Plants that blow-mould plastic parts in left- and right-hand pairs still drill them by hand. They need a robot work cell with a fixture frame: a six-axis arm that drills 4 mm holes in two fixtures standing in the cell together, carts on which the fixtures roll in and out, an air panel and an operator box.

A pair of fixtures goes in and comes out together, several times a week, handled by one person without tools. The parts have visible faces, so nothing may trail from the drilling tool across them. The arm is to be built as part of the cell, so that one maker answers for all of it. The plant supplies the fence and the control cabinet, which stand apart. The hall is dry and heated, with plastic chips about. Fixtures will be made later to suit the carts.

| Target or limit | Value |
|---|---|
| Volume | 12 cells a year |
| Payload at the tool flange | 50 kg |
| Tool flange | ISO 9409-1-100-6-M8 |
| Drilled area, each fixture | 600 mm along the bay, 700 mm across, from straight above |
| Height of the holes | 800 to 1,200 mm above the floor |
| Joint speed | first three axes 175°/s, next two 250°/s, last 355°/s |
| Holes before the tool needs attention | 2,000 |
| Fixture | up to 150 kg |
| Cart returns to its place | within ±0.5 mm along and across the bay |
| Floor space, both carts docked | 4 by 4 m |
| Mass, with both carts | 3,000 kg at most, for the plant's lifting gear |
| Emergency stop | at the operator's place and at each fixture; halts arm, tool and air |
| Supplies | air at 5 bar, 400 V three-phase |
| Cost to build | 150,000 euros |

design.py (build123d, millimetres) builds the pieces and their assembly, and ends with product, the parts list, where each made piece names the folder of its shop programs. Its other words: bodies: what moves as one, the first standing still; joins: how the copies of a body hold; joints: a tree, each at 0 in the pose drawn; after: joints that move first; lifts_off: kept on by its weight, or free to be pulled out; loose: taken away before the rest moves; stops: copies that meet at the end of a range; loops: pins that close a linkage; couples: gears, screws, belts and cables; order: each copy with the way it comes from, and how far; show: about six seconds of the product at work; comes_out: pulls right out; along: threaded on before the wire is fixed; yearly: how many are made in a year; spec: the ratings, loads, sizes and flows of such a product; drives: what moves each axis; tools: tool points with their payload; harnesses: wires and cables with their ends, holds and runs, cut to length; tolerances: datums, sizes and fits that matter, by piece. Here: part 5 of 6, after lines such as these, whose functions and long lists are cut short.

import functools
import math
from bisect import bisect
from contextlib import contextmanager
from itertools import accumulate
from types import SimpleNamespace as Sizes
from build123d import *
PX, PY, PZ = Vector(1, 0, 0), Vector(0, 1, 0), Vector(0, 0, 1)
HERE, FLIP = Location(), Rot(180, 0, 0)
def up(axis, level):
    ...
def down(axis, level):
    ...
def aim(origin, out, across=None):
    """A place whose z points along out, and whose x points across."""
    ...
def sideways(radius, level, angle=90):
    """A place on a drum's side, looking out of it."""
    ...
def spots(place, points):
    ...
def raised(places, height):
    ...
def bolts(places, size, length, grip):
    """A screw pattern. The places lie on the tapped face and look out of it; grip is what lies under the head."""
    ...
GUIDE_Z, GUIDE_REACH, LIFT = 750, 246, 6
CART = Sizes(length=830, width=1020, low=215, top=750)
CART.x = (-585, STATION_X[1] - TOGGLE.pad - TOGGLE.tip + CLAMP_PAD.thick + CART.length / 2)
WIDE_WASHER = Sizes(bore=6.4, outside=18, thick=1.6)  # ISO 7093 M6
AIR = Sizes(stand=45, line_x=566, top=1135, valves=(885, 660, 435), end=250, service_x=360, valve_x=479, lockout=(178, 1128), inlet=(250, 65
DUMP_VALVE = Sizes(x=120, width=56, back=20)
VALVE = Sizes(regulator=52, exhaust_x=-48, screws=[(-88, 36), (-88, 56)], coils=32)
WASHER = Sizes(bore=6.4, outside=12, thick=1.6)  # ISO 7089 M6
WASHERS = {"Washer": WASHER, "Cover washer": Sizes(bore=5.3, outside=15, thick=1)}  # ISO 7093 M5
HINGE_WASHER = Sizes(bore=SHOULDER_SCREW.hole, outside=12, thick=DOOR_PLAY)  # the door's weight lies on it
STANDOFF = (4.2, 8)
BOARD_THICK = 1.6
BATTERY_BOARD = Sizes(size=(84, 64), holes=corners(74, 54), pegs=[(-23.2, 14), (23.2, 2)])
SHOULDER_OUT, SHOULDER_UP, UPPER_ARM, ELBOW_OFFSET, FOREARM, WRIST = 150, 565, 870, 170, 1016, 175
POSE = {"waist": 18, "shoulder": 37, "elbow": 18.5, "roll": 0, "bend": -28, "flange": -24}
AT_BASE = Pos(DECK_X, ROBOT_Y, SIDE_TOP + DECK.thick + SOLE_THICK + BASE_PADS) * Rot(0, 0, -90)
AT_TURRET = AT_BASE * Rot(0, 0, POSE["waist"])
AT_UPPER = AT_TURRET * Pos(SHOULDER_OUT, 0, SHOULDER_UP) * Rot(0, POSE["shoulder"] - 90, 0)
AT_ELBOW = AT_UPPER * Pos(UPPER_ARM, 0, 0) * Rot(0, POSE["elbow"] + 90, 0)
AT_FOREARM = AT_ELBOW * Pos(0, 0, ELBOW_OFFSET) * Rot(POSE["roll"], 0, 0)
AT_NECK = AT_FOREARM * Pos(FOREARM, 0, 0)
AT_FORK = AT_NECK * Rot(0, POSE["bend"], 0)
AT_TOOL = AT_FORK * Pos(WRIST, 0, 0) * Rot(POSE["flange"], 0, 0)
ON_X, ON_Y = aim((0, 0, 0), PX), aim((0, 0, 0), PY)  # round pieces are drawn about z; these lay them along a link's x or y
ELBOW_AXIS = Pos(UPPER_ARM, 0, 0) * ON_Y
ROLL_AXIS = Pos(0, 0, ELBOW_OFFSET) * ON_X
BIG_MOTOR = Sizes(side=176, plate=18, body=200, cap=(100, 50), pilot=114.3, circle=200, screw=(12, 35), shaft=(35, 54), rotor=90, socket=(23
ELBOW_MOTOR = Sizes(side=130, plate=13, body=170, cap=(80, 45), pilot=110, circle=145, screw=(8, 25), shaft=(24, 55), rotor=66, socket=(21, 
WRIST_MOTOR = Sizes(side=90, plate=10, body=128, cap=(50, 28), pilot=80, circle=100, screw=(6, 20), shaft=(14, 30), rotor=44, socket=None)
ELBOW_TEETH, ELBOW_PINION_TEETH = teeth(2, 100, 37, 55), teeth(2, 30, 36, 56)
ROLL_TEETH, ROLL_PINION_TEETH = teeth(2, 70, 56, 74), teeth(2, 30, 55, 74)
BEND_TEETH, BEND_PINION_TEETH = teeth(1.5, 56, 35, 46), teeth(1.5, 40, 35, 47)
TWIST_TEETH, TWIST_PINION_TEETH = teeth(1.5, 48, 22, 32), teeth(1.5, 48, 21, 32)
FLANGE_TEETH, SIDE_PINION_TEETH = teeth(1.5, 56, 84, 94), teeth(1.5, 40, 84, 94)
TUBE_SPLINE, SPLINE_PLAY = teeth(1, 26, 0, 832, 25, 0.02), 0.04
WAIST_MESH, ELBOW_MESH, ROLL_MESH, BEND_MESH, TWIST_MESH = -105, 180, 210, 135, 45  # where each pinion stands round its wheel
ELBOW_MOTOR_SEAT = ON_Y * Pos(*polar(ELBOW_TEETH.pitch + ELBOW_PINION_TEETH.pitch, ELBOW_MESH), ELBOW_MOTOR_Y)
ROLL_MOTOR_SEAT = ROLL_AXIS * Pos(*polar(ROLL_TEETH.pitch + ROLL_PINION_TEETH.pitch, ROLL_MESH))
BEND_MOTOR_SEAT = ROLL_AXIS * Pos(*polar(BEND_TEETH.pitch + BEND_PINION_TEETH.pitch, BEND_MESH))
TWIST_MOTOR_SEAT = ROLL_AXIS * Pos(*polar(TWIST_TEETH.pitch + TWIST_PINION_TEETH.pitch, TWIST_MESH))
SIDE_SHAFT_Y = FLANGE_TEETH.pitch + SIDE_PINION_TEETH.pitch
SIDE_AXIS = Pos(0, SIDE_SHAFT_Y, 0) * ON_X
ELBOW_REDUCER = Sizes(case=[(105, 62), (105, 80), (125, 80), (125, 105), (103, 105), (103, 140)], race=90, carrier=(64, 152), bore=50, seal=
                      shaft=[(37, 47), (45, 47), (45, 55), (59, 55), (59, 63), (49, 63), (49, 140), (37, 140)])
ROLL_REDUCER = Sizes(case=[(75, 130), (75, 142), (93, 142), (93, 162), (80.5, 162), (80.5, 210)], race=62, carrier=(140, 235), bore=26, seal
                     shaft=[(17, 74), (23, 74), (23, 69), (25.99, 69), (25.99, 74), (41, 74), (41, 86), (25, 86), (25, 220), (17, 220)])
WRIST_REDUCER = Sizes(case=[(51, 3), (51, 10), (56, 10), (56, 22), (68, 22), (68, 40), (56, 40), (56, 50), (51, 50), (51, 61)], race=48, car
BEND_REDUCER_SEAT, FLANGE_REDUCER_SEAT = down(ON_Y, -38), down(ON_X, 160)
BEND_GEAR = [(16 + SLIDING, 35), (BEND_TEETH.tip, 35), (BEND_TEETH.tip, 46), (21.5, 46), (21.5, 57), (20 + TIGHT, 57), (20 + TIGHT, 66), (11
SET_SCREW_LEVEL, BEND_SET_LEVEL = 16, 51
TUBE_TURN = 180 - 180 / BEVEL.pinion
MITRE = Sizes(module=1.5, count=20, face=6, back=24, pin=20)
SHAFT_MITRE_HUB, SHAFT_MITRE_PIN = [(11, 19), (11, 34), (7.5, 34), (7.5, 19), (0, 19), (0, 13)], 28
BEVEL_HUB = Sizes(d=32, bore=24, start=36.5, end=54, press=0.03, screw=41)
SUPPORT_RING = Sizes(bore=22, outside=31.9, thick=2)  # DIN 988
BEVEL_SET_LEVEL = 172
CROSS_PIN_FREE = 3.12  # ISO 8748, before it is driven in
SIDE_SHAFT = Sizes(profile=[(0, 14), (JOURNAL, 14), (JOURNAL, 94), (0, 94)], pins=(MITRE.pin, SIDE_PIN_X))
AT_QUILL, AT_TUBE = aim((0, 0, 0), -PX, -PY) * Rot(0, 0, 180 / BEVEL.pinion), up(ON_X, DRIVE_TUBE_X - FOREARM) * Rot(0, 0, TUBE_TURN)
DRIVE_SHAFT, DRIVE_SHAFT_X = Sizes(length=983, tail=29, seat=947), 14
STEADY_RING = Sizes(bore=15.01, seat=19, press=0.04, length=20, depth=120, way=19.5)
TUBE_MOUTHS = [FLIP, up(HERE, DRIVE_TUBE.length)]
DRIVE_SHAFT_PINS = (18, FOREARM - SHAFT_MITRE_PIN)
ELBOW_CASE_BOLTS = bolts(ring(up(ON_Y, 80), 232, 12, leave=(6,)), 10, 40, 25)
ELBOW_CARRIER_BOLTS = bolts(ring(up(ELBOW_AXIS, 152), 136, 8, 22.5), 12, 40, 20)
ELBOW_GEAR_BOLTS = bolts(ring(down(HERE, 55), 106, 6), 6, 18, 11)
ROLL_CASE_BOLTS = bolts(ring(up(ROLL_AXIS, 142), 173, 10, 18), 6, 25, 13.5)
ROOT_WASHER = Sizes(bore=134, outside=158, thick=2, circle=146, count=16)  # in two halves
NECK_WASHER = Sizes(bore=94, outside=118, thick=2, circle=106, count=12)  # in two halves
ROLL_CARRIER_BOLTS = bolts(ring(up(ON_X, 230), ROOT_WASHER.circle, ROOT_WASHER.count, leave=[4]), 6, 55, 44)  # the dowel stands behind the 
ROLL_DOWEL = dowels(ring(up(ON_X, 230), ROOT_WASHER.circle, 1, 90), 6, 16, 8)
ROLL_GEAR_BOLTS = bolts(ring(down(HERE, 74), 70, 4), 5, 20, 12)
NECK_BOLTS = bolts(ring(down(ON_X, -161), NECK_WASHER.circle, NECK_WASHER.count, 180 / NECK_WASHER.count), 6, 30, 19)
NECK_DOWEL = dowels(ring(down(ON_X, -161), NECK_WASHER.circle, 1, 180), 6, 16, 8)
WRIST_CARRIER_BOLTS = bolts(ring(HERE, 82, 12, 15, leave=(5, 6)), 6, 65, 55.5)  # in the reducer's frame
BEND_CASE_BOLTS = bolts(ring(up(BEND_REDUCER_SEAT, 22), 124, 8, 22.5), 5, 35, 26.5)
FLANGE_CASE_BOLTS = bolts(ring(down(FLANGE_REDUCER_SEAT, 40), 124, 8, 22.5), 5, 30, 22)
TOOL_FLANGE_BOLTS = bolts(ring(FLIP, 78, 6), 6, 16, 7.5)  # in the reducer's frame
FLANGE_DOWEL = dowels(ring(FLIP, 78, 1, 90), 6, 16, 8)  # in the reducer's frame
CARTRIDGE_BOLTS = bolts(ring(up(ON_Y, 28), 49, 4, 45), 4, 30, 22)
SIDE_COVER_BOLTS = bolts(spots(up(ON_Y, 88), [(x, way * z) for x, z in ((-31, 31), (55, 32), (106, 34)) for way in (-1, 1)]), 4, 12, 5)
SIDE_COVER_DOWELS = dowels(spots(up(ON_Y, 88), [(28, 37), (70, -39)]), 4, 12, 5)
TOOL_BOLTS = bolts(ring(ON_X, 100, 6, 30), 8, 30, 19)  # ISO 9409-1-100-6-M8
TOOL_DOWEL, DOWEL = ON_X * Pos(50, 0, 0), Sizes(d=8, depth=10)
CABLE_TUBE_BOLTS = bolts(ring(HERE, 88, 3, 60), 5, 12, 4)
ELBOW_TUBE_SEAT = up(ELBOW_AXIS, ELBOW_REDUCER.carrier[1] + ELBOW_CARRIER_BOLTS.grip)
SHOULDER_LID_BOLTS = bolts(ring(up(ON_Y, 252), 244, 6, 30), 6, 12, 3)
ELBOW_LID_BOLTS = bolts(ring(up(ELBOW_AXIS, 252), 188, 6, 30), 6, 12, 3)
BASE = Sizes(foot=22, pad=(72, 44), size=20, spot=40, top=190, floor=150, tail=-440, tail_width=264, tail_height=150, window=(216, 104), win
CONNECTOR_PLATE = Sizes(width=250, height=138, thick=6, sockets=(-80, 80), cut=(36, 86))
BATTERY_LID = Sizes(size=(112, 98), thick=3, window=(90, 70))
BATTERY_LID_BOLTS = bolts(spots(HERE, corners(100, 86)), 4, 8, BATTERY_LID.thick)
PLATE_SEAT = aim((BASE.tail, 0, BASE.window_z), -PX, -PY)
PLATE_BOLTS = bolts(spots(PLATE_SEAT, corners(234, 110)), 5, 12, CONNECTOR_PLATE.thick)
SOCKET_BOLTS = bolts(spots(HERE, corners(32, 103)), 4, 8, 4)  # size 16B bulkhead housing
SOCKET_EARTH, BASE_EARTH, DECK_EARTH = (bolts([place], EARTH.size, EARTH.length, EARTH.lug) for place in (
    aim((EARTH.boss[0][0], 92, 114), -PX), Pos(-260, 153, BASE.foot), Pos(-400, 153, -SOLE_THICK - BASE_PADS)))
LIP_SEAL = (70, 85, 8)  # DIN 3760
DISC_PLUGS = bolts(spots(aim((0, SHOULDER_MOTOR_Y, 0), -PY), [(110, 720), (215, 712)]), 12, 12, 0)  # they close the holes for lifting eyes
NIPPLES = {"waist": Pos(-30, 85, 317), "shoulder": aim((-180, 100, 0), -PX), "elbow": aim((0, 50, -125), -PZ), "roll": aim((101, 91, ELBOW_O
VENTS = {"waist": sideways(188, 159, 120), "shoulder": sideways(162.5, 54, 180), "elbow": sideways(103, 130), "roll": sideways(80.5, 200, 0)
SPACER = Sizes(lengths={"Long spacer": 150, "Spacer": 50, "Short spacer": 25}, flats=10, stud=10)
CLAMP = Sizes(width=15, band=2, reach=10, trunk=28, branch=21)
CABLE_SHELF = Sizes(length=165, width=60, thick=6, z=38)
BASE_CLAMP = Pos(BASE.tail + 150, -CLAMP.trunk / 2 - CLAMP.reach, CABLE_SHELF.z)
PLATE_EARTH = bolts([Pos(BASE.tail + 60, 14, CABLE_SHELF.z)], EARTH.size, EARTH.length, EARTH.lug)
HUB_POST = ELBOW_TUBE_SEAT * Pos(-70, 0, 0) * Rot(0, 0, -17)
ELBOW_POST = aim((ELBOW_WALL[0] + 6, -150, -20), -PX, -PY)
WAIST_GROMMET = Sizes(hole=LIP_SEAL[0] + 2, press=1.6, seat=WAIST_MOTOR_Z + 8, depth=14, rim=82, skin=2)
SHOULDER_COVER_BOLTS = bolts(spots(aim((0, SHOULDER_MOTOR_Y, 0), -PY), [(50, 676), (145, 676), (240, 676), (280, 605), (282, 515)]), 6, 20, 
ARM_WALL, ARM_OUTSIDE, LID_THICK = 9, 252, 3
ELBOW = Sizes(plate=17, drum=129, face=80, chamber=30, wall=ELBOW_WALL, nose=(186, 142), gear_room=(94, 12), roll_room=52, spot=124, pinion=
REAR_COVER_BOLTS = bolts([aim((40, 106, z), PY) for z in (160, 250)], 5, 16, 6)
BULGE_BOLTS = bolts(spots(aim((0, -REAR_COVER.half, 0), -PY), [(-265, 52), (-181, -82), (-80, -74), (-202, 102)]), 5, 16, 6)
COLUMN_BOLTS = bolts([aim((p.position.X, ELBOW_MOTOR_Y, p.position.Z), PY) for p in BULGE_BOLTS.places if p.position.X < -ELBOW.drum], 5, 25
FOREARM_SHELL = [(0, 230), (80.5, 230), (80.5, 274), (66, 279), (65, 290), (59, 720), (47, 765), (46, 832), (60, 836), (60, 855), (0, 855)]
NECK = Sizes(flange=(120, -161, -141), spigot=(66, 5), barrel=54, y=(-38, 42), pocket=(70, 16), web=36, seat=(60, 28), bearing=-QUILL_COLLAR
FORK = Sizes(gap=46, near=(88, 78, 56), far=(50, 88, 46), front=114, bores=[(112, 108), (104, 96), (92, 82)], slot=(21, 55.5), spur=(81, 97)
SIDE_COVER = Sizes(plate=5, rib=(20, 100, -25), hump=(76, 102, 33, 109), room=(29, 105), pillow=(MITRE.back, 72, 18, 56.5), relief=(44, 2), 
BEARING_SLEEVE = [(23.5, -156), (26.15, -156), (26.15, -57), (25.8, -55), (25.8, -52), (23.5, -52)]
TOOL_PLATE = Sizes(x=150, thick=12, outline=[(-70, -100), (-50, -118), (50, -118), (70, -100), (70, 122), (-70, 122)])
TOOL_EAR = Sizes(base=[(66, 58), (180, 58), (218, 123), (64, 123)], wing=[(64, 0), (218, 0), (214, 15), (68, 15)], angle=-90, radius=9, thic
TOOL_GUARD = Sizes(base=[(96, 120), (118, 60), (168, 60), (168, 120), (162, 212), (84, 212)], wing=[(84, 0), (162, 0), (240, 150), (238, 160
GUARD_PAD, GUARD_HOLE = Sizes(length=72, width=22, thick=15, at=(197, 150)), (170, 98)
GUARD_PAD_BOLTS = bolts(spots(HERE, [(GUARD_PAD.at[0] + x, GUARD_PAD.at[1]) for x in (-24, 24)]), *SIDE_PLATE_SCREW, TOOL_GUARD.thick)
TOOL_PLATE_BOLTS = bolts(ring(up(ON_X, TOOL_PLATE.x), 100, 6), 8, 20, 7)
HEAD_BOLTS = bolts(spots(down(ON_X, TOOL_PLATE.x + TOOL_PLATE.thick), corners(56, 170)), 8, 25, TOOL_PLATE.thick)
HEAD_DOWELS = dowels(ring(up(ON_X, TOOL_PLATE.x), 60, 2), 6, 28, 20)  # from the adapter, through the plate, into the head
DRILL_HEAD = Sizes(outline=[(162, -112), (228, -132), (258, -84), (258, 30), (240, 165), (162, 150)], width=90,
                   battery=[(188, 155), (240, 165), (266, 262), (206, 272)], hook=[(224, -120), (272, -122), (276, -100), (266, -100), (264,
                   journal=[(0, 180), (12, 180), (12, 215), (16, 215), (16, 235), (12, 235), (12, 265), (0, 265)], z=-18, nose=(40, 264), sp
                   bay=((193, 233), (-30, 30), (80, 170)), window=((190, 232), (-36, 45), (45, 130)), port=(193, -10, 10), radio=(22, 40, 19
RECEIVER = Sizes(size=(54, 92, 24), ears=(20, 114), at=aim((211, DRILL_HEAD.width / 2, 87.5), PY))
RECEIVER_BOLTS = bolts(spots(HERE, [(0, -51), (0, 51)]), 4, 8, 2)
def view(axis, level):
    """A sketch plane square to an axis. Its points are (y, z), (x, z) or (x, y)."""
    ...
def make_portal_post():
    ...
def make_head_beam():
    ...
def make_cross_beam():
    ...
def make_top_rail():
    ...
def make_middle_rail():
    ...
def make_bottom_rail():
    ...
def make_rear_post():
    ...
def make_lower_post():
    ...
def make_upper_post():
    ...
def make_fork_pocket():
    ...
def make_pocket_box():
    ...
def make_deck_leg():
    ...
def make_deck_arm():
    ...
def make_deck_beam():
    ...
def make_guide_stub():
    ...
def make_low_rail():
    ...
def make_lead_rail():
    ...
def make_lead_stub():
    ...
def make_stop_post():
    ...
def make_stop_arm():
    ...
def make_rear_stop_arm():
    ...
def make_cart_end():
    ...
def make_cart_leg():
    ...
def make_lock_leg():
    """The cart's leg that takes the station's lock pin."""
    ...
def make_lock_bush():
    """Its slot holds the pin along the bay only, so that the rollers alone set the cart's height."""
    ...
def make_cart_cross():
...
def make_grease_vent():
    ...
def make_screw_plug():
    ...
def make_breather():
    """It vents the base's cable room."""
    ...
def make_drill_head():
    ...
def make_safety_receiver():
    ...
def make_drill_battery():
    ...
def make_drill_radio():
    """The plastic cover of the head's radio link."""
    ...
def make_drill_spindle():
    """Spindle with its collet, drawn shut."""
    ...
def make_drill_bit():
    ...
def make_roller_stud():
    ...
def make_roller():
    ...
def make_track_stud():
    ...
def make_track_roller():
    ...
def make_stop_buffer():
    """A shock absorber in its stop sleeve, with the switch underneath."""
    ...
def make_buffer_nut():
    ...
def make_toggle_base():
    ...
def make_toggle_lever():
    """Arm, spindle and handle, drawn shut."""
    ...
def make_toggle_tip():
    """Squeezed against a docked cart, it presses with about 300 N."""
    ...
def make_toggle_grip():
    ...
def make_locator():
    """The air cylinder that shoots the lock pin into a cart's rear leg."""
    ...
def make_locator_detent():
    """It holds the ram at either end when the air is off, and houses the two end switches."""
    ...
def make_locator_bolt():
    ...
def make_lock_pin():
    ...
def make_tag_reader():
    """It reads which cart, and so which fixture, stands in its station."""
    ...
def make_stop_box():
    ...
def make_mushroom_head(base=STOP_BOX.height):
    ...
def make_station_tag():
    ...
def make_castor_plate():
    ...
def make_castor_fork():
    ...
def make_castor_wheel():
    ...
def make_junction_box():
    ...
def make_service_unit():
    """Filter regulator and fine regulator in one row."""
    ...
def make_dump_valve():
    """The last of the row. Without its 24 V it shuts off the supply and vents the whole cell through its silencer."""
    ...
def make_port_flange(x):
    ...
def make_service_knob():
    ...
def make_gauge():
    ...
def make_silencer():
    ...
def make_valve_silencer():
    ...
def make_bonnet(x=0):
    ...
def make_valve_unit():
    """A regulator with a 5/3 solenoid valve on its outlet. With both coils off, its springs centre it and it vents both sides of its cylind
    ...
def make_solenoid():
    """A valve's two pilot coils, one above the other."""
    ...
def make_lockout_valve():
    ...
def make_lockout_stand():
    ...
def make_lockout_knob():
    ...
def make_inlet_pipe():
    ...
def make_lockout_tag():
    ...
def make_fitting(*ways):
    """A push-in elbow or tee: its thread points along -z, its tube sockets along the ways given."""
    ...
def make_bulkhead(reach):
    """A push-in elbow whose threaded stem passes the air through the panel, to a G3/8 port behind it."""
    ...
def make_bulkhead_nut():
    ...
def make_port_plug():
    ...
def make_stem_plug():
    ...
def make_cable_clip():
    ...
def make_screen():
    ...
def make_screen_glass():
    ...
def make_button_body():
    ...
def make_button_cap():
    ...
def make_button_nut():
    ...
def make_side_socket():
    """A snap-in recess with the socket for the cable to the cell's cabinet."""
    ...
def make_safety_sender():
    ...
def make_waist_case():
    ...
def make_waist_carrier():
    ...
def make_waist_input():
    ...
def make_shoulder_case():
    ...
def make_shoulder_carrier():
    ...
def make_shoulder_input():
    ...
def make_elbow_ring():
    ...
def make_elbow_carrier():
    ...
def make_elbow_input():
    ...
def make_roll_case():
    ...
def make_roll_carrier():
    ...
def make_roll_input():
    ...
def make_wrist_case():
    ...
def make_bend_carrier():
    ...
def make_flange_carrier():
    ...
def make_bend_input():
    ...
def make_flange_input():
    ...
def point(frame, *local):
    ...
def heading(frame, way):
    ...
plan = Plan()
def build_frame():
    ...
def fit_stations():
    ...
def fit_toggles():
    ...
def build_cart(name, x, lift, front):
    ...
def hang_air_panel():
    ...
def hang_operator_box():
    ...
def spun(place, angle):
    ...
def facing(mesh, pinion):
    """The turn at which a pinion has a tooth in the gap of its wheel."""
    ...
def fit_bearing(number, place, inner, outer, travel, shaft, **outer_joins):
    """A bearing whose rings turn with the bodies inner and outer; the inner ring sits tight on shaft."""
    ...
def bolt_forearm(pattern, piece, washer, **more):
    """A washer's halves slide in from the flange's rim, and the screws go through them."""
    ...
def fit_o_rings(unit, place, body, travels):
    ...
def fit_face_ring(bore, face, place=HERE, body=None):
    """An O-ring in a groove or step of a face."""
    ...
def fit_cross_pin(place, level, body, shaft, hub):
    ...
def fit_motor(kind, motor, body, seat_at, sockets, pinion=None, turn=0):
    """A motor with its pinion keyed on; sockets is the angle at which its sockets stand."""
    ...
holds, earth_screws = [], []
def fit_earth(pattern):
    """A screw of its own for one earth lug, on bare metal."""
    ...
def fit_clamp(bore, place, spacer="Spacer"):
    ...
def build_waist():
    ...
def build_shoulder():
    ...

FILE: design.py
def build_elbow():
    plan.on("elbow", AT_ELBOW)
    drive = spun(ON_Y, ELBOW_MESH)
    with plan.aside("elbow", -PY):
        case = plan.put("Elbow case", HERE, PY)
        plan.fit("Lip seal", [up(ON_Y, ELBOW.chamber - LIP_SEAL[2])], 100, press=case)
        for axis in ("roll", "elbow"):
            plan.fit("Grease nipple", [NIPPLES[axis]])
        fit_clamp(CLAMP.branch, ELBOW_POST)
        with plan.aside("elbow reducer", PY):
            plan.step([plan.copy("Elbow ring", ON_Y), plan.copy("Elbow carrier", AT_ELBOW.inverse() * AT_UPPER * ELBOW_AXIS, "upper arm"), plan.copy("Elbow input", drive, "elbow input")], PY)
            fit_o_rings(ELBOW_REDUCER, ON_Y, "elbow", [-40])
            fit_face_ring(*ELBOW_REDUCER.ring, ON_Y, "upper arm")
            plan.put("Elbow gear", drive, -PY, 60, "elbow input")
            plan.screw(ELBOW_GEAR_BOLTS, drive, body="elbow input")
        plan.screw(ELBOW_CASE_BOLTS)
        plan.fit("Grease vent", [ON_Y * VENTS["elbow"]])
    fit_motor("Elbow", ELBOW_MOTOR, "elbow motor", ELBOW_MOTOR_SEAT, 180, "Elbow pinion", facing(ELBOW_MESH, ELBOW_PINION_TEETH))
    plan.on("upper arm", AT_UPPER)
    plan.screw(ELBOW_CARRIER_BOLTS)
    fit_face_ring(LIP_SEAL[0], ELBOW_TUBE_SEAT)
    plan.put("Cable tube", down(ELBOW_TUBE_SEAT, CABLE_TUBE_BOLTS.grip), PY, 300)
    plan.screw(CABLE_TUBE_BOLTS, ELBOW_TUBE_SEAT)
    fit_clamp(CLAMP.branch, HUB_POST, "Short spacer")


def build_wrist():
    plan.on("forearm", AT_NECK)
    neck = plan.put("Wrist neck", HERE, PX)
    plan.pin(NECK_DOWEL, neck)
    plan.put("Pinion shim", up(ON_X, NECK.bearing), -PX, 150)
    inner = aim((0, 0, 0), -PX, PY)
    with plan.aside("drive shafts", -PX):
        quill = plan.put("Bevel quill", AT_QUILL, PX, body="drive tube")
        plan.put("Support ring", up(AT_QUILL, BEVEL_HUB.end), PX, 40, "drive tube")
        bevel_pinion = plan.put("Bevel pinion", AT_QUILL, PX, 40, "drive tube", press=quill)
        plan.fit("Set screw M4x6", [AT_QUILL * sideways((BEVEL_HUB.d + BEVEL_HUB.press) / 2 + 6, BEVEL_HUB.screw)], 30, "drive tube")
        fit_bearing("6808", up(ON_X, BEARING_SLEEVE[-1][1]), "drive tube", "forearm", -150, quill)
        plan.put("Bearing sleeve", ON_X, -PX, 150)
        fit_bearing("6907", down(ON_X, BEARING_SLEEVE[0][1]), "drive tube", "forearm", 40, quill)
        with plan.aside("drive tube", -PX, 60):
            tube = plan.put("Drive tube", AT_TUBE, -PX, body="drive tube")
            for mouth in TUBE_MOUTHS:
                plan.fit("Steady ring", [up(AT_TUBE * mouth, -STEADY_RING.depth)], STEADY_RING.depth + 20, "drive tube", press=tube)
        plan.fit("Set screw M4x6", [AT_QUILL * sideways(TUBE_SPLINE.tip + 3, BEVEL_SET_LEVEL)], 30, "drive tube")
        with plan.aside("drive shaft", PX, 1020):
            shaft = plan.put("Drive shaft", up(ON_X, DRIVE_SHAFT_X - FOREARM), PX, body="drive shaft")
            fit_bearing("6802", up(ON_X, -BEVEL_HUB.end), "drive shaft", "drive tube", 60, shaft, glue=bevel_pinion)
            plan.put("Mitre spacer", ON_X, PX, 40, "drive shaft")
            plan.put("Shaft mitre", inner, PX, 40, "drive shaft")
            fit_cross_pin(inner, SHAFT_MITRE_PIN, "drive shaft", shaft, "Shaft mitre-1")
    plan.on("fork", AT_FORK)
    plan.put("Wrist fork", HERE, PX)
    plan.on("forearm", AT_NECK)
    wheel, tilt = aim((0, 0, 0), -PY, -PX), Rot(0, POSE["bend"], 0)
    with plan.aside("bend reducer", -PY):
        unit = [plan.copy("Wrist case", tilt * BEND_REDUCER_SEAT, "fork"), plan.copy("Bend carrier", BEND_REDUCER_SEAT), plan.copy("Bend input", spun(BEND_REDUCER_SEAT, 180), "bend input")]
        plan.step(unit, -PY)
        fit_o_rings(WRIST_REDUCER, tilt * BEND_REDUCER_SEAT, "fork", [-40, 40])
        plan.put("Bevel wheel", wheel, PY, 40, "bend input", press=unit[2])
    plan.screw(WRIST_CARRIER_BOLTS, BEND_REDUCER_SEAT)
    first, second = spun(aim((0, 0, 0), PY, -PX), 180 / MITRE.count), spun(aim((0, SIDE_SHAFT_Y, 0), -PY, -PX), -180 / MITRE.count)
    with plan.aside("cartridge", PY):
        cartridge = plan.put("Cartridge", ON_Y, PY)
        # Each bearing is pressed on by its inner ring, with the shaft's end on the anvil; the outer rings slide in the cartridge.
        with plan.aside("cross shaft", PY, 80):
            shaft = plan.put("Cross shaft", first, PY, body="cross shaft")
            plan.put("Mitre gear", second, PY, 40, "cross shaft")
            fit_cross_pin(second, MITRE.pin, "cross shaft", shaft, "Mitre gear-1")
            plan.put("Hub shim", down(second, MITRE.back), -PY, 60, "cross shaft")
            fit_bearing("6200", down(ON_Y, SIDE_SHAFT_Y - MITRE.back), "cross shaft", "forearm", 60, shaft)
        fit_bearing("6200", up(ON_Y, MITRE.back), "cross shaft", "forearm", -40, shaft)
        plan.put("Hub shim", down(first, MITRE.back), -PY, 40, "cross shaft")
        plan.put("Mitre gear", first, -PY, 40, "cross shaft")
        fit_cross_pin(first, MITRE.pin, "cross shaft", shaft, "Mitre gear-2")
    plan.screw(CARTRIDGE_BOLTS)
    fit_bearing("6712", up(ON_Y, FORK.lip[1]), "forearm", "fork", 80, cartridge)
    plan.on("fork", AT_FORK)
    plan.put("Bend cap", BEND_REDUCER_SEAT, -PY)
    plan.screw(BEND_CASE_BOLTS)
    side = spun(SIDE_AXIS, 180 - POSE["bend"])
    plan.pin(SIDE_COVER_DOWELS, "Wrist fork-1")
    with plan.aside("side cover", PY):
        plan.put("Side cover", HERE, PY)
        for place, travel in ((up(SIDE_AXIS, SIDE_COVER.pillow[0]), -90), (down(SIDE_AXIS, SIDE_COVER.pillow[1]), -60)):
            fit_bearing("6900", place, "side shaft", "fork", travel, "Side shaft-1")
        plan.put("Side pinion", side, -PY, 80, "side shaft")
        plan.put("Mitre gear", side, -PY, 80, "side shaft")
        for place in (down(side, SIDE_COVER.pillow[0]), up(side, SIDE_COVER.pillow[1])):
            plan.put("Hub shim", place, -PY, 80, "side shaft")
        shaft = plan.put("Side shaft", side, PX, 120, "side shaft")
        for level, hub in zip(SIDE_SHAFT.pins, ("Mitre gear-3", "Side pinion-1")):
            fit_cross_pin(side, level, "side shaft", shaft, hub)
    plan.screw(SIDE_COVER_BOLTS)
    twist, turn = Rot(POSE["flange"], 0, 0), (180 + POSE["bend"] * SIDE_PINION_TEETH.count) / FLANGE_TEETH.count
    with plan.aside("flange reducer", PX):
        unit = [plan.copy("Wrist case", FLANGE_REDUCER_SEAT), plan.copy("Flange carrier", twist * FLANGE_REDUCER_SEAT, "flange"),
                plan.copy("Flange input", spun(FLANGE_REDUCER_SEAT, -turn), "flange input")]
        plan.step(unit, PX)
        plan.pin(FLANGE_DOWEL, unit[1], twist * FLANGE_REDUCER_SEAT, "flange")
        fit_o_rings(WRIST_REDUCER, FLANGE_REDUCER_SEAT, "fork", [-40, 40])
        fit_face_ring(*WRIST_REDUCER.ring, FLANGE_REDUCER_SEAT, "flange")
        plan.put("Flange gear", spun(ON_X, turn), -PX, 40, "flange input", press=unit[2])
    plan.put("Seal cap", ON_X, PX)
    plan.screw(FLANGE_CASE_BOLTS)
    plan.on("flange", AT_FORK * twist)
    with plan.aside("tool flange", PX):
        flange = plan.put("Tool flange", ON_X, PX)
        plan.fit("Tool dowel", [up(TOOL_DOWEL, WRIST - 8)], press=flange)
    plan.screw(TOOL_FLANGE_BOLTS, FLANGE_REDUCER_SEAT)


def build_forearm():
    plan.on("elbow", AT_ELBOW)
    drive = spun(ROLL_AXIS, ROLL_MESH)
    with plan.aside("forearm", PX):
        plan.step([plan.copy("Roll case", ROLL_AXIS), plan.copy("Roll carrier", ROLL_AXIS, "forearm"), plan.copy("Roll input", drive, "roll input")], PX)
        fit_o_rings(ROLL_REDUCER, ROLL_AXIS, "elbow", [-80])
        fit_face_ring(*ROLL_REDUCER.ring, ROLL_AXIS, "forearm")
        plan.put("Roll gear", drive, -PX, 60, "roll input")
        plan.screw(ROLL_GEAR_BOLTS, drive, body="roll input")
        plan.on("forearm", AT_FOREARM)
        plan.pin(ROLL_DOWEL, "Roll carrier-1")
        plan.put("Forearm", HERE, PX)
        bolt_forearm(ROLL_CARRIER_BOLTS, "Root washer", ROOT_WASHER)
        fit_face_ring(NECK.spigot[0], up(ON_X, FOREARM_SHELL[-1][1]))
        with plan.aside("wrist", PX, 900):
            build_wrist()
        plan.on("forearm", AT_NECK)
        bolt_forearm(NECK_BOLTS, "Neck washer", NECK_WASHER, singly=True, room=20)
        plan.on("elbow", AT_ELBOW)
        # Both gears take their bearings on the bench, and then slide on by hand.
        with plan.aside("bend gear", -PX, 80):
            gear = plan.put("Bend gear", spun(ROLL_AXIS, TUBE_TURN), -PX, body="drive tube")
            fit_bearing("6808", up(ROLL_AXIS, BEND_GEAR[4][1]), "drive tube", "roll input", 40, gear)
        plan.fit("Set screw M4x6", [spun(ROLL_AXIS, TUBE_TURN) * sideways(TUBE_SPLINE.tip + 6, BEND_SET_LEVEL)], 70, "drive tube")
        with plan.aside("twist gear", -PX, 60):
            gear = plan.put("Twist gear", ROLL_AXIS, -PX, body="drive shaft")
            fit_bearing("6804", up(ROLL_AXIS, BEND_TEETH.start), "drive shaft", "drive tube", 40, gear)
        fit_cross_pin(ROLL_AXIS, DRIVE_SHAFT_PINS[0], "drive shaft", "Drive shaft-1", gear)
    plan.screw(ROLL_CASE_BOLTS, singly=True)
    plan.fit("Grease vent", [ROLL_AXIS * VENTS["roll"]])
    fit_motor("Wrist", WRIST_MOTOR, "roll motor", ROLL_MOTOR_SEAT, 0, "Roll pinion", facing(ROLL_MESH, ROLL_PINION_TEETH))
    fit_motor("Wrist", WRIST_MOTOR, "bend motor", BEND_MOTOR_SEAT, 270, "Bend pinion", facing(BEND_MESH, BEND_PINION_TEETH) + (BEND_MESH - TUBE_TURN) * BEND_TEETH.count / BEND_PINION_TEETH.count)
    fit_motor("Wrist", WRIST_MOTOR, "flange motor", TWIST_MOTOR_SEAT, 270, "Twist pinion", facing(TWIST_MESH, TWIST_PINION_TEETH) + TWIST_MESH)


def fit_tool():
    plan.on("flange", AT_TOOL)
    with plan.aside("tool adapter", PX):
        adapter = plan.put("Tool adapter", ON_X, PX)
        plan.pin(HEAD_DOWELS, adapter)
    plan.screw(TOOL_BOLTS)
    plan.put("Tool plate", up(ON_X, TOOL_PLATE.x), PX)
    plan.screw(TOOL_PLATE_BOLTS, kind="Button screw")
    plan.step([plan.copy("Drill head"), plan.copy("Drill radio"), plan.copy("Drill spindle", Pos(0, 0, DRILL_HEAD.z) * ON_X, "spindle")], PX)
    plan.screw(HEAD_BOLTS)
    plan.fit("Drill bit", [Pos(0, 0, DRILL_HEAD.z) * ON_X], body="spindle", press="Drill spindle-1")  # the collet clamps it
    plan.put("Safety receiver", RECEIVER.at, PY, 60)
    plan.screw(RECEIVER_BOLTS, RECEIVER.at)
    plan.put("Drill battery", HERE, PZ, 60)
    half = TOOL_PLATE.outline[3][0]
    for piece, sheet, y in (("Tool ear", TOOL_EAR, -half), ("Tool guard", TOOL_GUARD, half + TOOL_GUARD.thick)):
        plan.put(piece, view("y", y), PY * sheet.way)
        plan.screw(side_plate_bolts(sheet), kind="Button screw")
    plan.on("flange", AT_TOOL * view("y", half + TOOL_GUARD.thick) * wing_of(TOOL_GUARD))
    plan.put("Guard pad", up(HERE, -GUARD_PAD.thick), -PZ)
    plan.screw(GUARD_PAD_BOLTS, kind="Button screw")


def close_arm():
    plan.on("frame", AT_BASE)
    fit_earth(SOCKET_EARTH)
    plan.on("frame", AT_BASE * PLATE_SEAT)
    hatch = up(HERE, CONNECTOR_PLATE.thick)
    board = down(hatch, BATTERY_LID.thick - STANDOFF[1])
    with plan.aside("connector plate", PZ):
        panel = plan.put("Connector plate", HERE, PZ)
        plan.put("Cable shelf", up(PLATE_SEAT.inverse(), CABLE_SHELF.z - CABLE_SHELF.thick), -PZ, weld=panel)
        with plan.aside("battery lid", PZ, 60):
            lid = plan.put("Battery lid", hatch, PZ)
            plan.fit("Standoff", raised(spots(board, BATTERY_BOARD.holes), -STANDOFF[1]), -30, press=lid)
            plan.put("Battery board", board, -PZ)
            plan.screw(bolts(spots(board, BATTERY_BOARD.holes), 3, 6, BOARD_THICK))
        plan.screw(BATTERY_LID_BOLTS, hatch)
        for x in CONNECTOR_PLATE.sockets:
            plan.put("Arm socket", Pos(x, 0, CONNECTOR_PLATE.thick), PZ)
            plan.screw(SOCKET_BOLTS, Pos(x, 0, CONNECTOR_PLATE.thick))
        plan.on("frame", AT_BASE)
        fit_clamp(CLAMP.trunk, BASE_CLAMP, spacer=None)
        fit_earth(PLATE_EARTH)
    plan.screw(PLATE_BOLTS)
    plan.on("turret", AT_TURRET)
    plan.fit("Waist grommet", [up(HERE, WAIST_GROMMET.seat)], 30, press="Turret-1")
    plan.put("Shoulder cover", HERE, PZ, 450)
    plan.screw(SHOULDER_COVER_BOLTS, kind="Button screw", washer="Washer")
    plan.fit("Screw plug", DISC_PLUGS.places)
    plan.on("upper arm", AT_UPPER)
    plan.put("Shoulder lid", spun(up(ON_Y, ARM_OUTSIDE), 180), PY)
    for piece, axis, pattern in (("Shoulder lid", ON_Y, SHOULDER_LID_BOLTS), ("Elbow lid", ELBOW_AXIS, ELBOW_LID_BOLTS)):
        plan.put(piece, up(axis, ARM_OUTSIDE), PY)
        plan.screw(pattern, kind="Button screw")
    holds.append((plan.fit("Grommet", [up(ON_Y, ARM_OUTSIDE)])[0], AT_UPPER * up(ON_Y, ARM_OUTSIDE + 2)))
    plan.on("elbow", AT_ELBOW)
    with plan.aside("elbow cover", -PX, 400):
        cover = plan.put("Elbow cover", HERE, -PX)
        for pattern in (BULGE_BOLTS, COLUMN_BOLTS):
            plan.fit("Insert", pattern.places, press=cover)
    plan.screw(COLUMN_BOLTS, kind="Button screw")
    plan.screw(REAR_COVER_BOLTS, kind="Button screw", washer="Cover washer")
    plan.put("Motor cover", HERE, -PY)
    plan.fit("Cap screw M5x16", raised(BULGE_BOLTS.places, BULGE_BOLTS.grip), 180)


build_frame()
fit_stations()
build_cart("docked cart", CART.x[1], LIFT, front=False)
fit_toggles()
hang_air_panel()
hang_operator_box()
build_waist()
build_shoulder()
build_elbow()
build_forearm()
close_arm()
fit_tool()
build_cart("cart", CART.x[0], 0, front=True)


def copies(piece, shape):
    return [place * shape for place in plan.places[piece]]


if __name__ == "__main__":
    assembly = Compound(children=[
        *copies("Box post", make_box_post()),  # Box post
        *copies("Bottom rail", make_bottom_rail()),  # Bottom rail
        *copies("Rail cap", make_rail_cap()),  # Rail cap
        *copies("Rear post", make_rear_post()),  # Rear post
        *copies("Lower post", make_lower_post()),  # Lower post
        *copies("Fork pocket", make_fork_pocket()),  # Fork pocket
        *copies("Pocket box", make_pocket_box()),  # Pocket box
        *copies("Middle rail", make_middle_rail()),  # Middle rail
        *copies("Top rail", make_top_rail()),  # Top rail
        *copies("Eye pad", make_eye_pad()),  # Eye pad
        *copies("Clamp stub", make_clamp_stub()),  # Clamp stub
        *copies("Guide stub", make_guide_stub()),  # Guide stub
        *copies("Guide rail", make_guide_rail()),  # Guide rail
        *copies("Roller pad", make_roller_pad()),  # Roller pad
        *copies("Lock pad", make_lock_pad()),  # Lock pad
        *copies("Holder pad", make_holder_pad()),  # Holder pad
        *copies("Stop post", make_stop_post()),  # Stop post
        *copies("Stop arm", make_stop_arm()),  # Stop arm
        *copies("Rear stop arm", make_rear_stop_arm()),  # Rear stop arm
        *copies("Stop buffer", make_stop_buffer()),  # Stop buffer
        *copies("Buffer nut", make_buffer_nut()),  # Buffer nut
        *copies("Tie bridge", make_tie_bridge()),  # Tie bridge
        *copies("Post cap", make_post_cap()),  # Post cap
        *copies("Cross beam", make_cross_beam()),  # Cross beam
        *copies("Portal post", make_portal_post()),  # Portal post
        *copies("Far middle rail", make_far_middle_rail()),  # Far middle rail
        *copies("Upper post", make_upper_post()),  # Upper post
        *copies("Far top rail", make_far_top_rail()),  # Far top rail
        *copies("Head beam", make_head_beam()),  # Head beam
        *copies("Deck arm", make_deck_arm()),  # Deck arm
        *copies("Deck leg", make_deck_leg()),  # Deck leg
        *copies("Deck beam", make_deck_beam()),  # Deck beam
        *copies("Deck plate", make_deck_plate()),  # Deck plate
        *copies("Sole plate", make_sole_plate()),  # Sole plate
        *copies("Cap screw M12x30", make_cap_screw(12, 30)),  # Cap screw M12x30
        *copies("Dowel 10x30", make_dowel(10, 30)),  # Dowel 10x30
        *copies("Dowel 6x16", make_dowel(6, 16)),  # Dowel 6x16
        *copies("Dowel 6x28", make_dowel(6, 28)),  # Dowel 6x28
        *copies("Dowel 4x12", make_dowel(4, 12)),  # Dowel 4x12
        *copies("Foot back", make_foot_back()),  # Foot back
        *copies("Foot ledge", make_foot_ledge()),  # Foot ledge
        *copies("Foot gusset", make_foot_gusset()),  # Foot gusset
        *copies("Floor pad", make_floor_pad()),  # Floor pad
        *copies("Jack stud", make_jack_screw()),  # Jack stud
        *copies("Nut M24", make_nut(24)),  # Nut M24
        *copies("Eye bolt", make_eye_bolt()),  # Eye bolt
        *copies("Low rail", make_low_rail()),  # Low rail
        *copies("Lead rail", make_lead_rail()),  # Lead rail
        *copies("Lead stub", make_lead_stub()),  # Lead stub
        *copies("Holder block", make_holder_block()),  # Holder block
        *copies("Holder bar", make_holder_bar()),  # Holder bar
        *copies("Button screw M10x35", make_button_screw(10, 35)),  # Button screw M10x35
        *copies("Roller stud", make_roller_stud()),  # Roller stud
        *copies("Roller", make_roller()),  # Roller
        *copies("Track stud", make_track_stud()),  # Track stud
        *copies("Track roller", make_track_roller()),  # Track roller
        *copies("Lock shim", make_lock_shim()),  # Lock shim
        *copies("Lock foot", make_lock_foot()),  # Lock foot
        *copies("Lock plate", make_lock_plate()),  # Lock plate
        *copies("Locator", make_locator()),  # Locator
        *copies("Locator detent", make_locator_detent()),  # Locator detent
        *copies("Locator bolt", make_locator_bolt()),  # Locator bolt
        *copies("Lock arm", make_lock_arm()),  # Lock arm
        *copies("Lock pin", make_lock_pin()),  # Lock pin
        *copies("Button screw M8x25", make_button_screw(8, 25)),  # Button screw M8x25
        *copies("Cap screw M8x25", make_cap_screw(8, 25)),  # Cap screw M8x25
        *copies("Tag plate", make_tag_plate()),  # Tag plate
        *copies("Tag reader", make_tag_reader()),  # Tag reader
        *copies("Stop box", make_stop_box()),  # Stop box
        *copies("Mushroom head", make_mushroom_head()),  # Mushroom head
        *copies("Button screw M6x16", make_button_screw(6, 16)),  # Button screw M6x16
        *copies("Station tag", make_station_tag()),  # Station tag
        *copies("Cap screw M5x16", make_cap_screw(5, 16)),  # Cap screw M5x16
        *copies("Cart sill", make_cart_sill()),  # Cart sill
        *copies("Cart end", make_cart_end()),  # Cart end
        *copies("Cart leg", make_cart_leg()),  # Cart leg
        *copies("Lock leg", make_lock_leg()),  # Lock leg
        *copies("Lock bush", make_lock_bush()),  # Lock bush
        *copies("Clamp pad", make_clamp_pad()),  # Clamp pad
        *copies("Cart cross", make_cart_cross()),  # Cart cross
        *copies("Cart tab", make_cart_tab()),  # Cart tab
        *copies("Cart side", make_cart_side()),  # Cart side
        *copies("Near runner", make_near_runner()),  # Near runner
        *copies("Far runner", make_far_runner()),  # Far runner
        *copies("Castor pad", make_castor_pad()),  # Castor pad
        *copies("Handle arm", make_handle_arm()),  # Handle arm
        *copies("Handle cross", make_handle_cross()),  # Handle cross
        *copies("Cart stub", make_cart_stub()),  # Cart stub
        *copies("Junction plate", make_junction_plate()),  # Junction plate
        *copies("Button screw M8x12", make_button_screw(8, 12)),  # Button screw M8x12
        *copies("Button screw M6x8", make_button_screw(6, 8)),  # Button screw M6x8
        *copies("Track strip", make_track_strip()),  # Track strip
        *copies("Wear strip", make_wear_strip()),  # Wear strip
        *copies("Rub strip", make_rub_strip()),  # Rub strip
        *copies("Wide washer", make_washer(WIDE_WASHER)),  # Wide washer
        *copies("Junction box", make_junction_box()),  # Junction box
        *copies("Button screw M6x10", make_button_screw(6, 10)),  # Button screw M6x10
        *copies("Castor plate", make_castor_plate()),  # Castor plate
        *copies("Castor fork", make_castor_fork()),  # Castor fork
        *copies("Castor wheel", make_castor_wheel()),  # Castor wheel
        *copies("Button screw M8x16", make_button_screw(8, 16)),  # Button screw M8x16
        *copies("Toggle base", make_toggle_base()),  # Toggle base
        *copies("Toggle lever", make_toggle_lever()),  # Toggle lever
        *copies("Toggle grip", make_toggle_grip()),  # Toggle grip
        *copies("Toggle tip", make_toggle_tip()),  # Toggle tip
        *copies("Toggle pad", make_toggle_pad()),  # Toggle pad
        *copies("Cap screw M6x12", make_cap_screw(6, 12)),  # Cap screw M6x12
        *copies("Panel bracket", make_panel_bracket()),  # Panel bracket
        *copies("Panel frame", make_panel_frame()),  # Panel frame
        *copies("Air panel", make_air_panel()),  # Air panel
        *copies("Panel grommet", make_panel_grommet()),  # Panel grommet
        *copies("Service unit", make_service_unit()),  # Service unit
        *copies("Dump valve", make_dump_valve()),  # Dump valve
        *copies("Service flange", make_port_flange(DUMP_VALVE.x + DUMP_VALVE.width / 2)),  # Service flange

        *copies("Service knob", make_service_knob()),  # Service knob
        *copies("Gauge", make_gauge()),  # Gauge
        *copies("Silencer", make_silencer()),  # Silencer
        *copies("Service bonnet", make_bonnet(61)),  # Service bonnet
        *copies("Button screw M6x12", make_button_screw(6, 12)),  # Button screw M6x12
        *copies("Lockout stand", make_lockout_stand()),  # Lockout stand
        *copies("Lockout valve", make_lockout_valve()),  # Lockout valve
        *copies("Lockout knob", make_lockout_knob()),  # Lockout knob
        *copies("Inlet pipe", make_inlet_pipe()),  # Inlet pipe
        *copies("Lockout tag", make_lockout_tag()),  # Lockout tag
        *copies("Valve unit", make_valve_unit()),  # Valve unit
        *copies("Bonnet", make_bonnet()),  # Bonnet
        *copies("Solenoid", make_solenoid()),  # Solenoid
        *copies("Valve flange", make_port_flange(VALVE.regulator / 2)),  # Valve flange
        *copies("Valve silencer", make_valve_silencer()),  # Valve silencer
        *copies("Air elbow", make_fitting(1)),  # Air elbow
        *copies("Inlet bulkhead", make_bulkhead(0)),  # Inlet bulkhead
        *copies("Outlet bulkhead", make_bulkhead(AIR.line_x - AIR.outlet_x)),  # Outlet bulkhead
        *copies("Bulkhead nut", make_bulkhead_nut()),  # Bulkhead nut
        *copies("Port plug", make_port_plug()),  # Port plug
        *copies("Stem plug", make_stem_plug()),  # Stem plug
        *copies("Cable clip", make_cable_clip()),  # Cable clip
        *copies("Air tee", make_fitting(1, -1)),  # Air tee
        *copies("Box wrap", make_box_wrap()),  # Box wrap
        *copies("Box stiffener", make_box_stiffener()),  # Box stiffener
        *copies("Box end", make_box_end()),  # Box end
        *copies("Box tie", make_box_tie()),  # Box tie
        *copies("Box rim", make_box_rim()),  # Box rim
        *copies("Box collar", make_box_collar()),  # Box collar
        *copies("Door lug", make_door_lug()),  # Door lug
        *copies("Shelf side", make_shelf_side()),  # Shelf side
        *copies("Shelf end", make_shelf_end()),  # Shelf end
        *copies("Side socket", make_side_socket()),  # Side socket
        *copies("Safety sender", make_safety_sender()),  # Safety sender
        *copies("Cap screw M6x16", make_cap_screw(6, 16)),  # Cap screw M6x16
        *copies("Box door", make_box_door()),  # Box door
        *copies("Door gasket", make_door_gasket()),  # Door gasket
        *copies("Door stay", make_door_stay()),  # Door stay
        *copies("Shoulder screw", make_shoulder_screw()),  # Shoulder screw
        *copies("Hinge washer", make_washer(HINGE_WASHER)),  # Hinge washer
        *copies("Standoff", make_standoff()),  # Standoff
        *copies("Screen", make_screen()),  # Screen
        *copies("Screen glass", make_screen_glass()),  # Screen glass
        *copies("Cap screw M3x6", make_cap_screw(3, 6)),  # Cap screw M3x6
        *copies("Blue button", make_button_body()),  # Blue button
        *copies("Blue cap", make_button_cap()),  # Blue cap
        *copies("Red button", make_button_body()),  # Red button
        *copies("Red cap", make_button_cap()),  # Red cap
        *copies("Yellow button", make_button_body()),  # Yellow button
        *copies("Yellow cap", make_button_cap()),  # Yellow cap
        *copies("Green button", make_button_body()),  # Green button
        *copies("Green cap", make_button_cap()),  # Green cap
        *copies("Stop button", make_button_body()),  # Stop button
        *copies("Stop cap", make_mushroom_head(8)),  # Stop cap
        *copies("Button nut", make_button_nut()),  # Button nut
        *copies("Button board", make_button_board()),  # Button board
        *copies("Base", make_base()),  # Base
        *copies("Base gasket", make_base_gasket()),  # Base gasket
        *copies("Base stud", make_stud(20, BASE.stud)),  # Base stud
        *copies("Nut M20", make_nut(20)),  # Nut M20
        *copies("Breather", make_breather()),  # Breather
        *copies("O ring 70", make_o_ring(70)),  # O ring 70
        *copies("Cable tube", make_cable_tube()),  # Cable tube
        *copies("Cap screw M5x12", make_cap_screw(5, 12)),  # Cap screw M5x12
        *copies("Waist case", make_waist_case()),  # Waist case
        *copies("Waist carrier", make_waist_carrier()),  # Waist carrier
        *copies("Waist input", make_waist_input()),  # Waist input
        *copies("O ring 307", make_o_ring(307)),  # O ring 307
        *copies("O ring 231", make_o_ring(231)),  # O ring 231
        *copies("Waist gear", make_waist_gear()),  # Waist gear
        *copies("Cap screw M6x25", make_cap_screw(6, 25)),  # Cap screw M6x25
        *copies("Cap screw M12x60", make_cap_screw(12, 60)),  # Cap screw M12x60
        *copies("Turret", make_turret()),  # Turret
        *copies("Lip seal", make_lip_seal()),  # Lip seal
        *copies("Cap screw M12x65", make_cap_screw(12, 65)),  # Cap screw M12x65
        *copies("Grease nipple", make_grease_nipple()),  # Grease nipple
        *copies("Grease vent", make_grease_vent()),  # Grease vent
        *copies("Spacer", make_spacer(SPACER.lengths["Spacer"])),  # Spacer
        *copies("Long spacer", make_spacer(SPACER.lengths["Long spacer"])),  # Long spacer
        *copies("Short spacer", make_spacer(SPACER.lengths["Short spacer"])),  # Short spacer
        *copies("Cable clamp 28", make_cable_clamp(28)),  # Cable clamp 28
        *copies("Cable clamp 21", make_cable_clamp(21)),  # Cable clamp 21
        *copies("O ring 114", make_o_ring(114)),  # O ring 114
        *copies("Big motor", make_motor(BIG_MOTOR)),  # Big motor
        *copies("Big encoder", make_encoder(BIG_MOTOR)),  # Big encoder
        *copies("Big rotor", make_motor_shaft(BIG_MOTOR)),  # Big rotor
        *copies("Waist pinion", make_waist_pinion()),  # Waist pinion
        *copies("Set screw M6x8", make_set_screw(6, 8)),  # Set screw M6x8
        *copies("Cap screw M12x35", make_cap_screw(12, 35)),  # Cap screw M12x35
        *copies("Upper arm", make_upper_arm()),  # Upper arm
        *copies("Shoulder case", make_shoulder_case()),  # Shoulder case
        *copies("Shoulder carrier", make_shoulder_carrier()),  # Shoulder carrier
        *copies("Shoulder input", make_shoulder_input()),  # Shoulder input
        *copies("O ring 281", make_o_ring(281)),  # O ring 281
        *copies("O ring 110", make_o_ring(110)),  # O ring 110
        *copies("Cap screw M12x45", make_cap_screw(12, 45)),  # Cap screw M12x45
        *copies("Elbow case", make_elbow_case()),  # Elbow case
        *copies("Elbow ring", make_elbow_ring()),  # Elbow ring
        *copies("Elbow carrier", make_elbow_carrier()),  # Elbow carrier
        *copies("Elbow input", make_elbow_input()),  # Elbow input
        *copies("O ring 207", make_o_ring(207)),  # O ring 207
        *copies("Elbow gear", make_elbow_gear()),  # Elbow gear
        *copies("Cap screw M6x18", make_cap_screw(6, 18)),  # Cap screw M6x18
        *copies("Cap screw M10x40", make_cap_screw(10, 40)),  # Cap screw M10x40
        *copies("Elbow motor", make_motor(ELBOW_MOTOR)),  # Elbow motor
        *copies("Elbow encoder", make_encoder(ELBOW_MOTOR)),  # Elbow encoder
        *copies("Elbow rotor", make_motor_shaft(ELBOW_MOTOR)),  # Elbow rotor
        *copies("Elbow pinion", make_elbow_pinion()),  # Elbow pinion
        *copies("Cap screw M12x40", make_cap_screw(12, 40)),  # Cap screw M12x40
        *copies("Roll case", make_roll_case()),  # Roll case
        *copies("Roll carrier", make_roll_carrier()),  # Roll carrier
        *copies("Roll input", make_roll_input()),  # Roll input
        *copies("O ring 147", make_o_ring(147)),  # O ring 147
        *copies("O ring 128", make_o_ring(128)),  # O ring 128
        *copies("Roll gear", make_roll_gear()),  # Roll gear
        *copies("Cap screw M5x20", make_cap_screw(5, 20)),  # Cap screw M5x20
        *copies("Inner ring 6808", make_inner_ring("6808")),  # Inner ring 6808
        *copies("Outer ring 6808", make_outer_ring("6808")),  # Outer ring 6808
        *copies("Forearm", make_forearm()),  # Forearm
        *copies("Cap screw M6x55", make_cap_screw(6, 55)),  # Cap screw M6x55
        *copies("O ring 66", make_o_ring(66)),  # O ring 66
        *copies("Wrist neck", make_wrist_neck()),  # Wrist neck
        *copies("Bevel quill", make_bevel_quill()),  # Bevel quill
        *copies("Support ring", make_washer(SUPPORT_RING)),  # Support ring
        *copies("Bevel pinion", make_bevel_pinion()),  # Bevel pinion
        *copies("Drive tube", make_drive_tube()),  # Drive tube
        *copies("Set screw M4x6", make_set_screw(4, 6)),  # Set screw M4x6
        *copies("Drive shaft", make_drive_shaft()),  # Drive shaft
        *copies("Steady ring", make_steady_ring()),  # Steady ring
        *copies("Inner ring 6802", make_inner_ring("6802")),  # Inner ring 6802
        *copies("Outer ring 6802", make_outer_ring("6802")),  # Outer ring 6802
        *copies("Shaft mitre", make_mitre_gear(SHAFT_MITRE_HUB, SHAFT_MITRE_PIN)),  # Shaft mitre
        *copies("Cross pin", make_dowel(CROSS_PIN_FREE, 20)),  # Cross pin
        *copies("Bearing sleeve", make_bearing_sleeve()),  # Bearing sleeve
        *copies("Pinion shim", make_pinion_shim()),  # Pinion shim
        *copies("Mitre spacer", make_mitre_spacer()),  # Mitre spacer
        *copies("Inner ring 6907", make_inner_ring("6907")),  # Inner ring 6907
        *copies("Outer ring 6907", make_outer_ring("6907")),  # Outer ring 6907
        *copies("Inner ring 6200", make_inner_ring("6200")),  # Inner ring 6200
        *copies("Outer ring 6200", make_outer_ring("6200")),  # Outer ring 6200
        *copies("Wrist fork", make_wrist_fork()),  # Wrist fork
        *copies("Wrist case", make_wrist_case()),  # Wrist case
        *copies("Bend carrier", make_bend_carrier()),  # Bend carrier
        *copies("Bend input", make_bend_input()),  # Bend input
        *copies("O ring 109", make_o_ring(109)),  # O ring 109
        *copies("Bevel wheel", make_bevel_wheel()),  # Bevel wheel
        *copies("Cap screw M6x65", make_cap_screw(6, 65)),  # Cap screw M6x65
        *copies("Cartridge", make_cartridge()),  # Cartridge
        *copies("Inner ring 6900", make_inner_ring("6900")),  # Inner ring 6900
        *copies("Outer ring 6900", make_outer_ring("6900")),  # Outer ring 6900
        *copies("Cross shaft", make_cross_shaft()),  # Cross shaft
        *copies("Mitre gear", make_mitre_gear()),  # Mitre gear
        *copies("Hub shim", make_hub_shim()),  # Hub shim
        *copies("Cap screw M4x30", make_cap_screw(4, 30)),  # Cap screw M4x30
        *copies("Inner ring 6712", make_inner_ring("6712")),  # Inner ring 6712
        *copies("Outer ring 6712", make_outer_ring("6712")),  # Outer ring 6712
        *copies("Bend cap", make_bend_cap()),  # Bend cap
        *copies("Cap screw M5x35", make_cap_screw(5, 35)),  # Cap screw M5x35
        *copies("Side cover", make_side_cover()),  # Side cover
        *copies("Side pinion", make_side_pinion()),  # Side pinion
        *copies("Side shaft", make_side_shaft()),  # Side shaft
        *copies("Cap screw M4x12", make_cap_screw(4, 12)),  # Cap screw M4x12
        *copies("Flange carrier", make_flange_carrier()),  # Flange carrier
        *copies("Flange input", make_flange_input()),  # Flange input
        *copies("O ring 60", make_o_ring(60)),  # O ring 60
        *copies("Flange gear", make_flange_gear()),  # Flange gear
        *copies("Seal cap", make_seal_cap()),  # Seal cap
        *copies("Cap screw M5x30", make_cap_screw(5, 30)),  # Cap screw M5x30
        *copies("Tool flange", make_tool_flange()),  # Tool flange
        *copies("Cap screw M6x30", make_cap_screw(6, 30)),  # Cap screw M6x30
        *copies("Bend gear", make_bend_gear()),  # Bend gear
        *copies("Inner ring 6804", make_inner_ring("6804")),  # Inner ring 6804
        *copies("Outer ring 6804", make_outer_ring("6804")),  # Outer ring 6804
        *copies("Twist gear", make_twist_gear()),  # Twist gear
        *copies("O ring 80", make_o_ring(80)),  # O ring 80
        *copies("Wrist motor", make_motor(WRIST_MOTOR)),  # Wrist motor
        *copies("Wrist encoder", make_encoder(WRIST_MOTOR)),  # Wrist encoder
        *copies("Wrist rotor", make_motor_shaft(WRIST_MOTOR)),  # Wrist rotor
        *copies("Roll pinion", make_roll_pinion()),  # Roll pinion
        *copies("Cap screw M6x20", make_cap_screw(6, 20)),  # Cap screw M6x20
        *copies("Bend pinion", make_bend_pinion()),  # Bend pinion
        *copies("Twist pinion", make_twist_pinion()),  # Twist pinion
        *copies("Connector plate", make_connector_plate()),  # Connector plate
        *copies("Cable shelf", make_cable_shelf()),  # Cable shelf
        *copies("Battery lid", make_battery_lid()),  # Battery lid
        *copies("Battery board", make_battery_board()),  # Battery board
        *copies("Cap screw M4x8", make_cap_screw(4, 8)),  # Cap screw M4x8
        *copies("Arm socket", make_arm_socket()),  # Arm socket
        *copies("Shoulder cover", make_shoulder_cover()),  # Shoulder cover
        *copies("Washer", make_washer(WASHER)),  # Washer
        *copies("Button screw M6x20", make_button_screw(6, 20)),  # Button screw M6x20
        *copies("Screw plug", make_screw_plug()),  # Screw plug
        *copies("Root washer", make_root_washer()),  # Root washer
        *copies("Neck washer", make_neck_washer()),  # Neck washer
        *copies("Shoulder lid", make_shoulder_lid()),  # Shoulder lid
        *copies("Elbow lid", make_elbow_lid()),  # Elbow lid
        *copies("Grommet", make_grommet()),  # Grommet
        *copies("Waist grommet", make_waist_grommet()),  # Waist grommet
        *copies("Elbow cover", make_elbow_cover()),  # Elbow cover
        *copies("Insert", make_insert()),  # Insert
        *copies("Button screw M5x25", make_button_screw(5, 25)),  # Button screw M5x25
        *copies("Cover washer", make_washer(WASHERS["Cover washer"])),  # Cover washer
        *copies("Button screw M5x16", make_button_screw(5, 16)),  # Button screw M5x16
        *copies("Motor cover", make_motor_cover()),  # Motor cover
        *copies("Tool dowel", make_dowel(8, 16)),  # Tool dowel
        *copies("Tool adapter", make_tool_adapter()),  # Tool adapter
        *copies("Cap screw M8x30", make_cap_screw(8, 30)),  # Cap screw M8x30
        *copies("Tool plate", make_tool_plate()),  # Tool plate
        *copies("Button screw M8x20", make_button_screw(8, 20)),  # Button screw M8x20
        *copies("Drill head", make_drill_head()),  # Drill head
        *copies("Drill radio", make_drill_radio()),  # Drill radio
        *copies("Drill spindle", make_drill_spindle()),  # Drill spindle
        *copies("Drill bit", make_drill_bit()),  # Drill bit
        *copies("Safety receiver", make_safety_receiver()),  # Safety receiver
        *copies("Drill battery", make_drill_battery()),  # Drill battery
        *copies("Tool ear", make_tool_ear()),  # Tool ear
        *copies("Tool guard", make_tool_guard()),  # Tool guard
        *copies("Guard pad", make_guard_pad()),  # Guard pad
        *copies("Cart brace", make_cart_brace()),  # Cart brace
        *copies("Handle post", make_handle_post()),  # Handle post
        *copies("Handle bar", make_handle_bar()),  # Handle bar
        *copies("Handle gusset", make_handle_gusset()),  # Handle gusset
        *copies("Fixture pad", make_fixture_pad()),  # Fixture pad
    ])


# The controller and the cell's cabinet hold the main switch and the breakers; like the fence, they stand apart. The supplies:
#   400 V three-phase, one servo amplifier an axis: 14 A to waist and shoulder, 7 A to the elbow, 3 A to each wrist motor; arm harness, power socket
#   24 V, one brake output an axis, 1 A each at most; arm harness, power socket
#   5 V and a serial link for each encoder, 0.2 A; screened cables of the arm harness, signal socket, whose contacts 37 to 39 take the screens on to the controller's earth bar
#     (they are slim, to bear 466 degrees of twist a metre; their fine cores are doubled back in the crimps)
#   3.6 V from the fused cell on the battery board, which keeps the encoders counting; the same screened cables
#   24 V 2 A for the operator box, fused on the button board: touch panel 1.3 A, seven lamps, seven inputs; box harness
#   24 V from the stop chain: two outputs for each air valve and one for the dump valve, 0.1 A each; valve cables behind the panel
#   24 V for the stations' end switches and tag readers, 0.5 A; station harness. The arm works only at a cart that is home, pinned and read
#   36 V 17 A from the drill head's own battery, through the safety receiver; a charge drills some 2500 holes
# The box's stop button and each station's mushroom button break both channels of the cabinet's stop chain. It drops the amplifiers' contactors, the
# brakes, the safety sender's 24 V, all valve coils and the dump valve; the guard of the portal drops the air too, while a cart is docked by hand.
# The valves then centre and vent their cylinders, so a ram stops and can be pushed back; at either end its end lock keeps it. The chain resets only
# if the dump valve's spool switch has told that it vents.
# The box's button has two more contacts, which open the sender's stop input. Either way, and with the main switch off, the receiver parts the drill from its battery.
# Earth comes in on the power socket's leading contact, and goes to each motor, the connector plate and the base; a strap takes it on to the frame.
# Air, 5 bar: inlet pipe, lockout valve, a hose behind the panel, service unit, dump valve, the three valves, and a blanked spare outlet.
# The upper two valves work the stations' lock pins; the third is spare, and its ports are plugged.
def end_at(copy, by, place, **more):
    return {"on": copy, "by": by, "at": point(place, 0, 0, 0), "out": heading(place, PZ), "row": heading(place, PX), **more}


def breakout(frame, at, along):
    return {"at": point(frame, *at), "along": heading(frame, along)}


def led(frame, *points):
    return [point(frame, *at) for at in points]


def earth_lug(screw, pattern, out, **more):
    place = AT_BASE * pattern.places[0]
    return {"on": screw, "by": f"ring M{pattern.size}", "at": point(place, 0, 0, 0), "out": heading(AT_BASE, out), "row": heading(place, PZ), **more}


def sleeved(*via):
    """A run in a closed polyurethane jacket, in which the wires lie loose, so that each takes a joint's twist over the whole run."""
    return {"via": list(via), "cover": "sleeve"}


# Axis: motor, its copy number, power plug, encoder plug, phase wire in mm2, amps
MOTOR_WIRING = {"waist": ("Big", 1, "M23 6", "M12 8", 4, 14), "shoulder": ("Big", 2, "M23 6", "M12 8", 4, 14), "elbow": ("Elbow", 1, "M17 6", "M12 8", 1.5, 7),
                **{axis: ("Wrist", k, "Mini-Fit 2x3", "Micro-Fit 2x4", 0.5, 3) for k, axis in enumerate(("roll", "bend", "flange"), 1)}}
MOTORS = {"Big": BIG_MOTOR, "Elbow": ELBOW_MOTOR, "Wrist": WRIST_MOTOR}
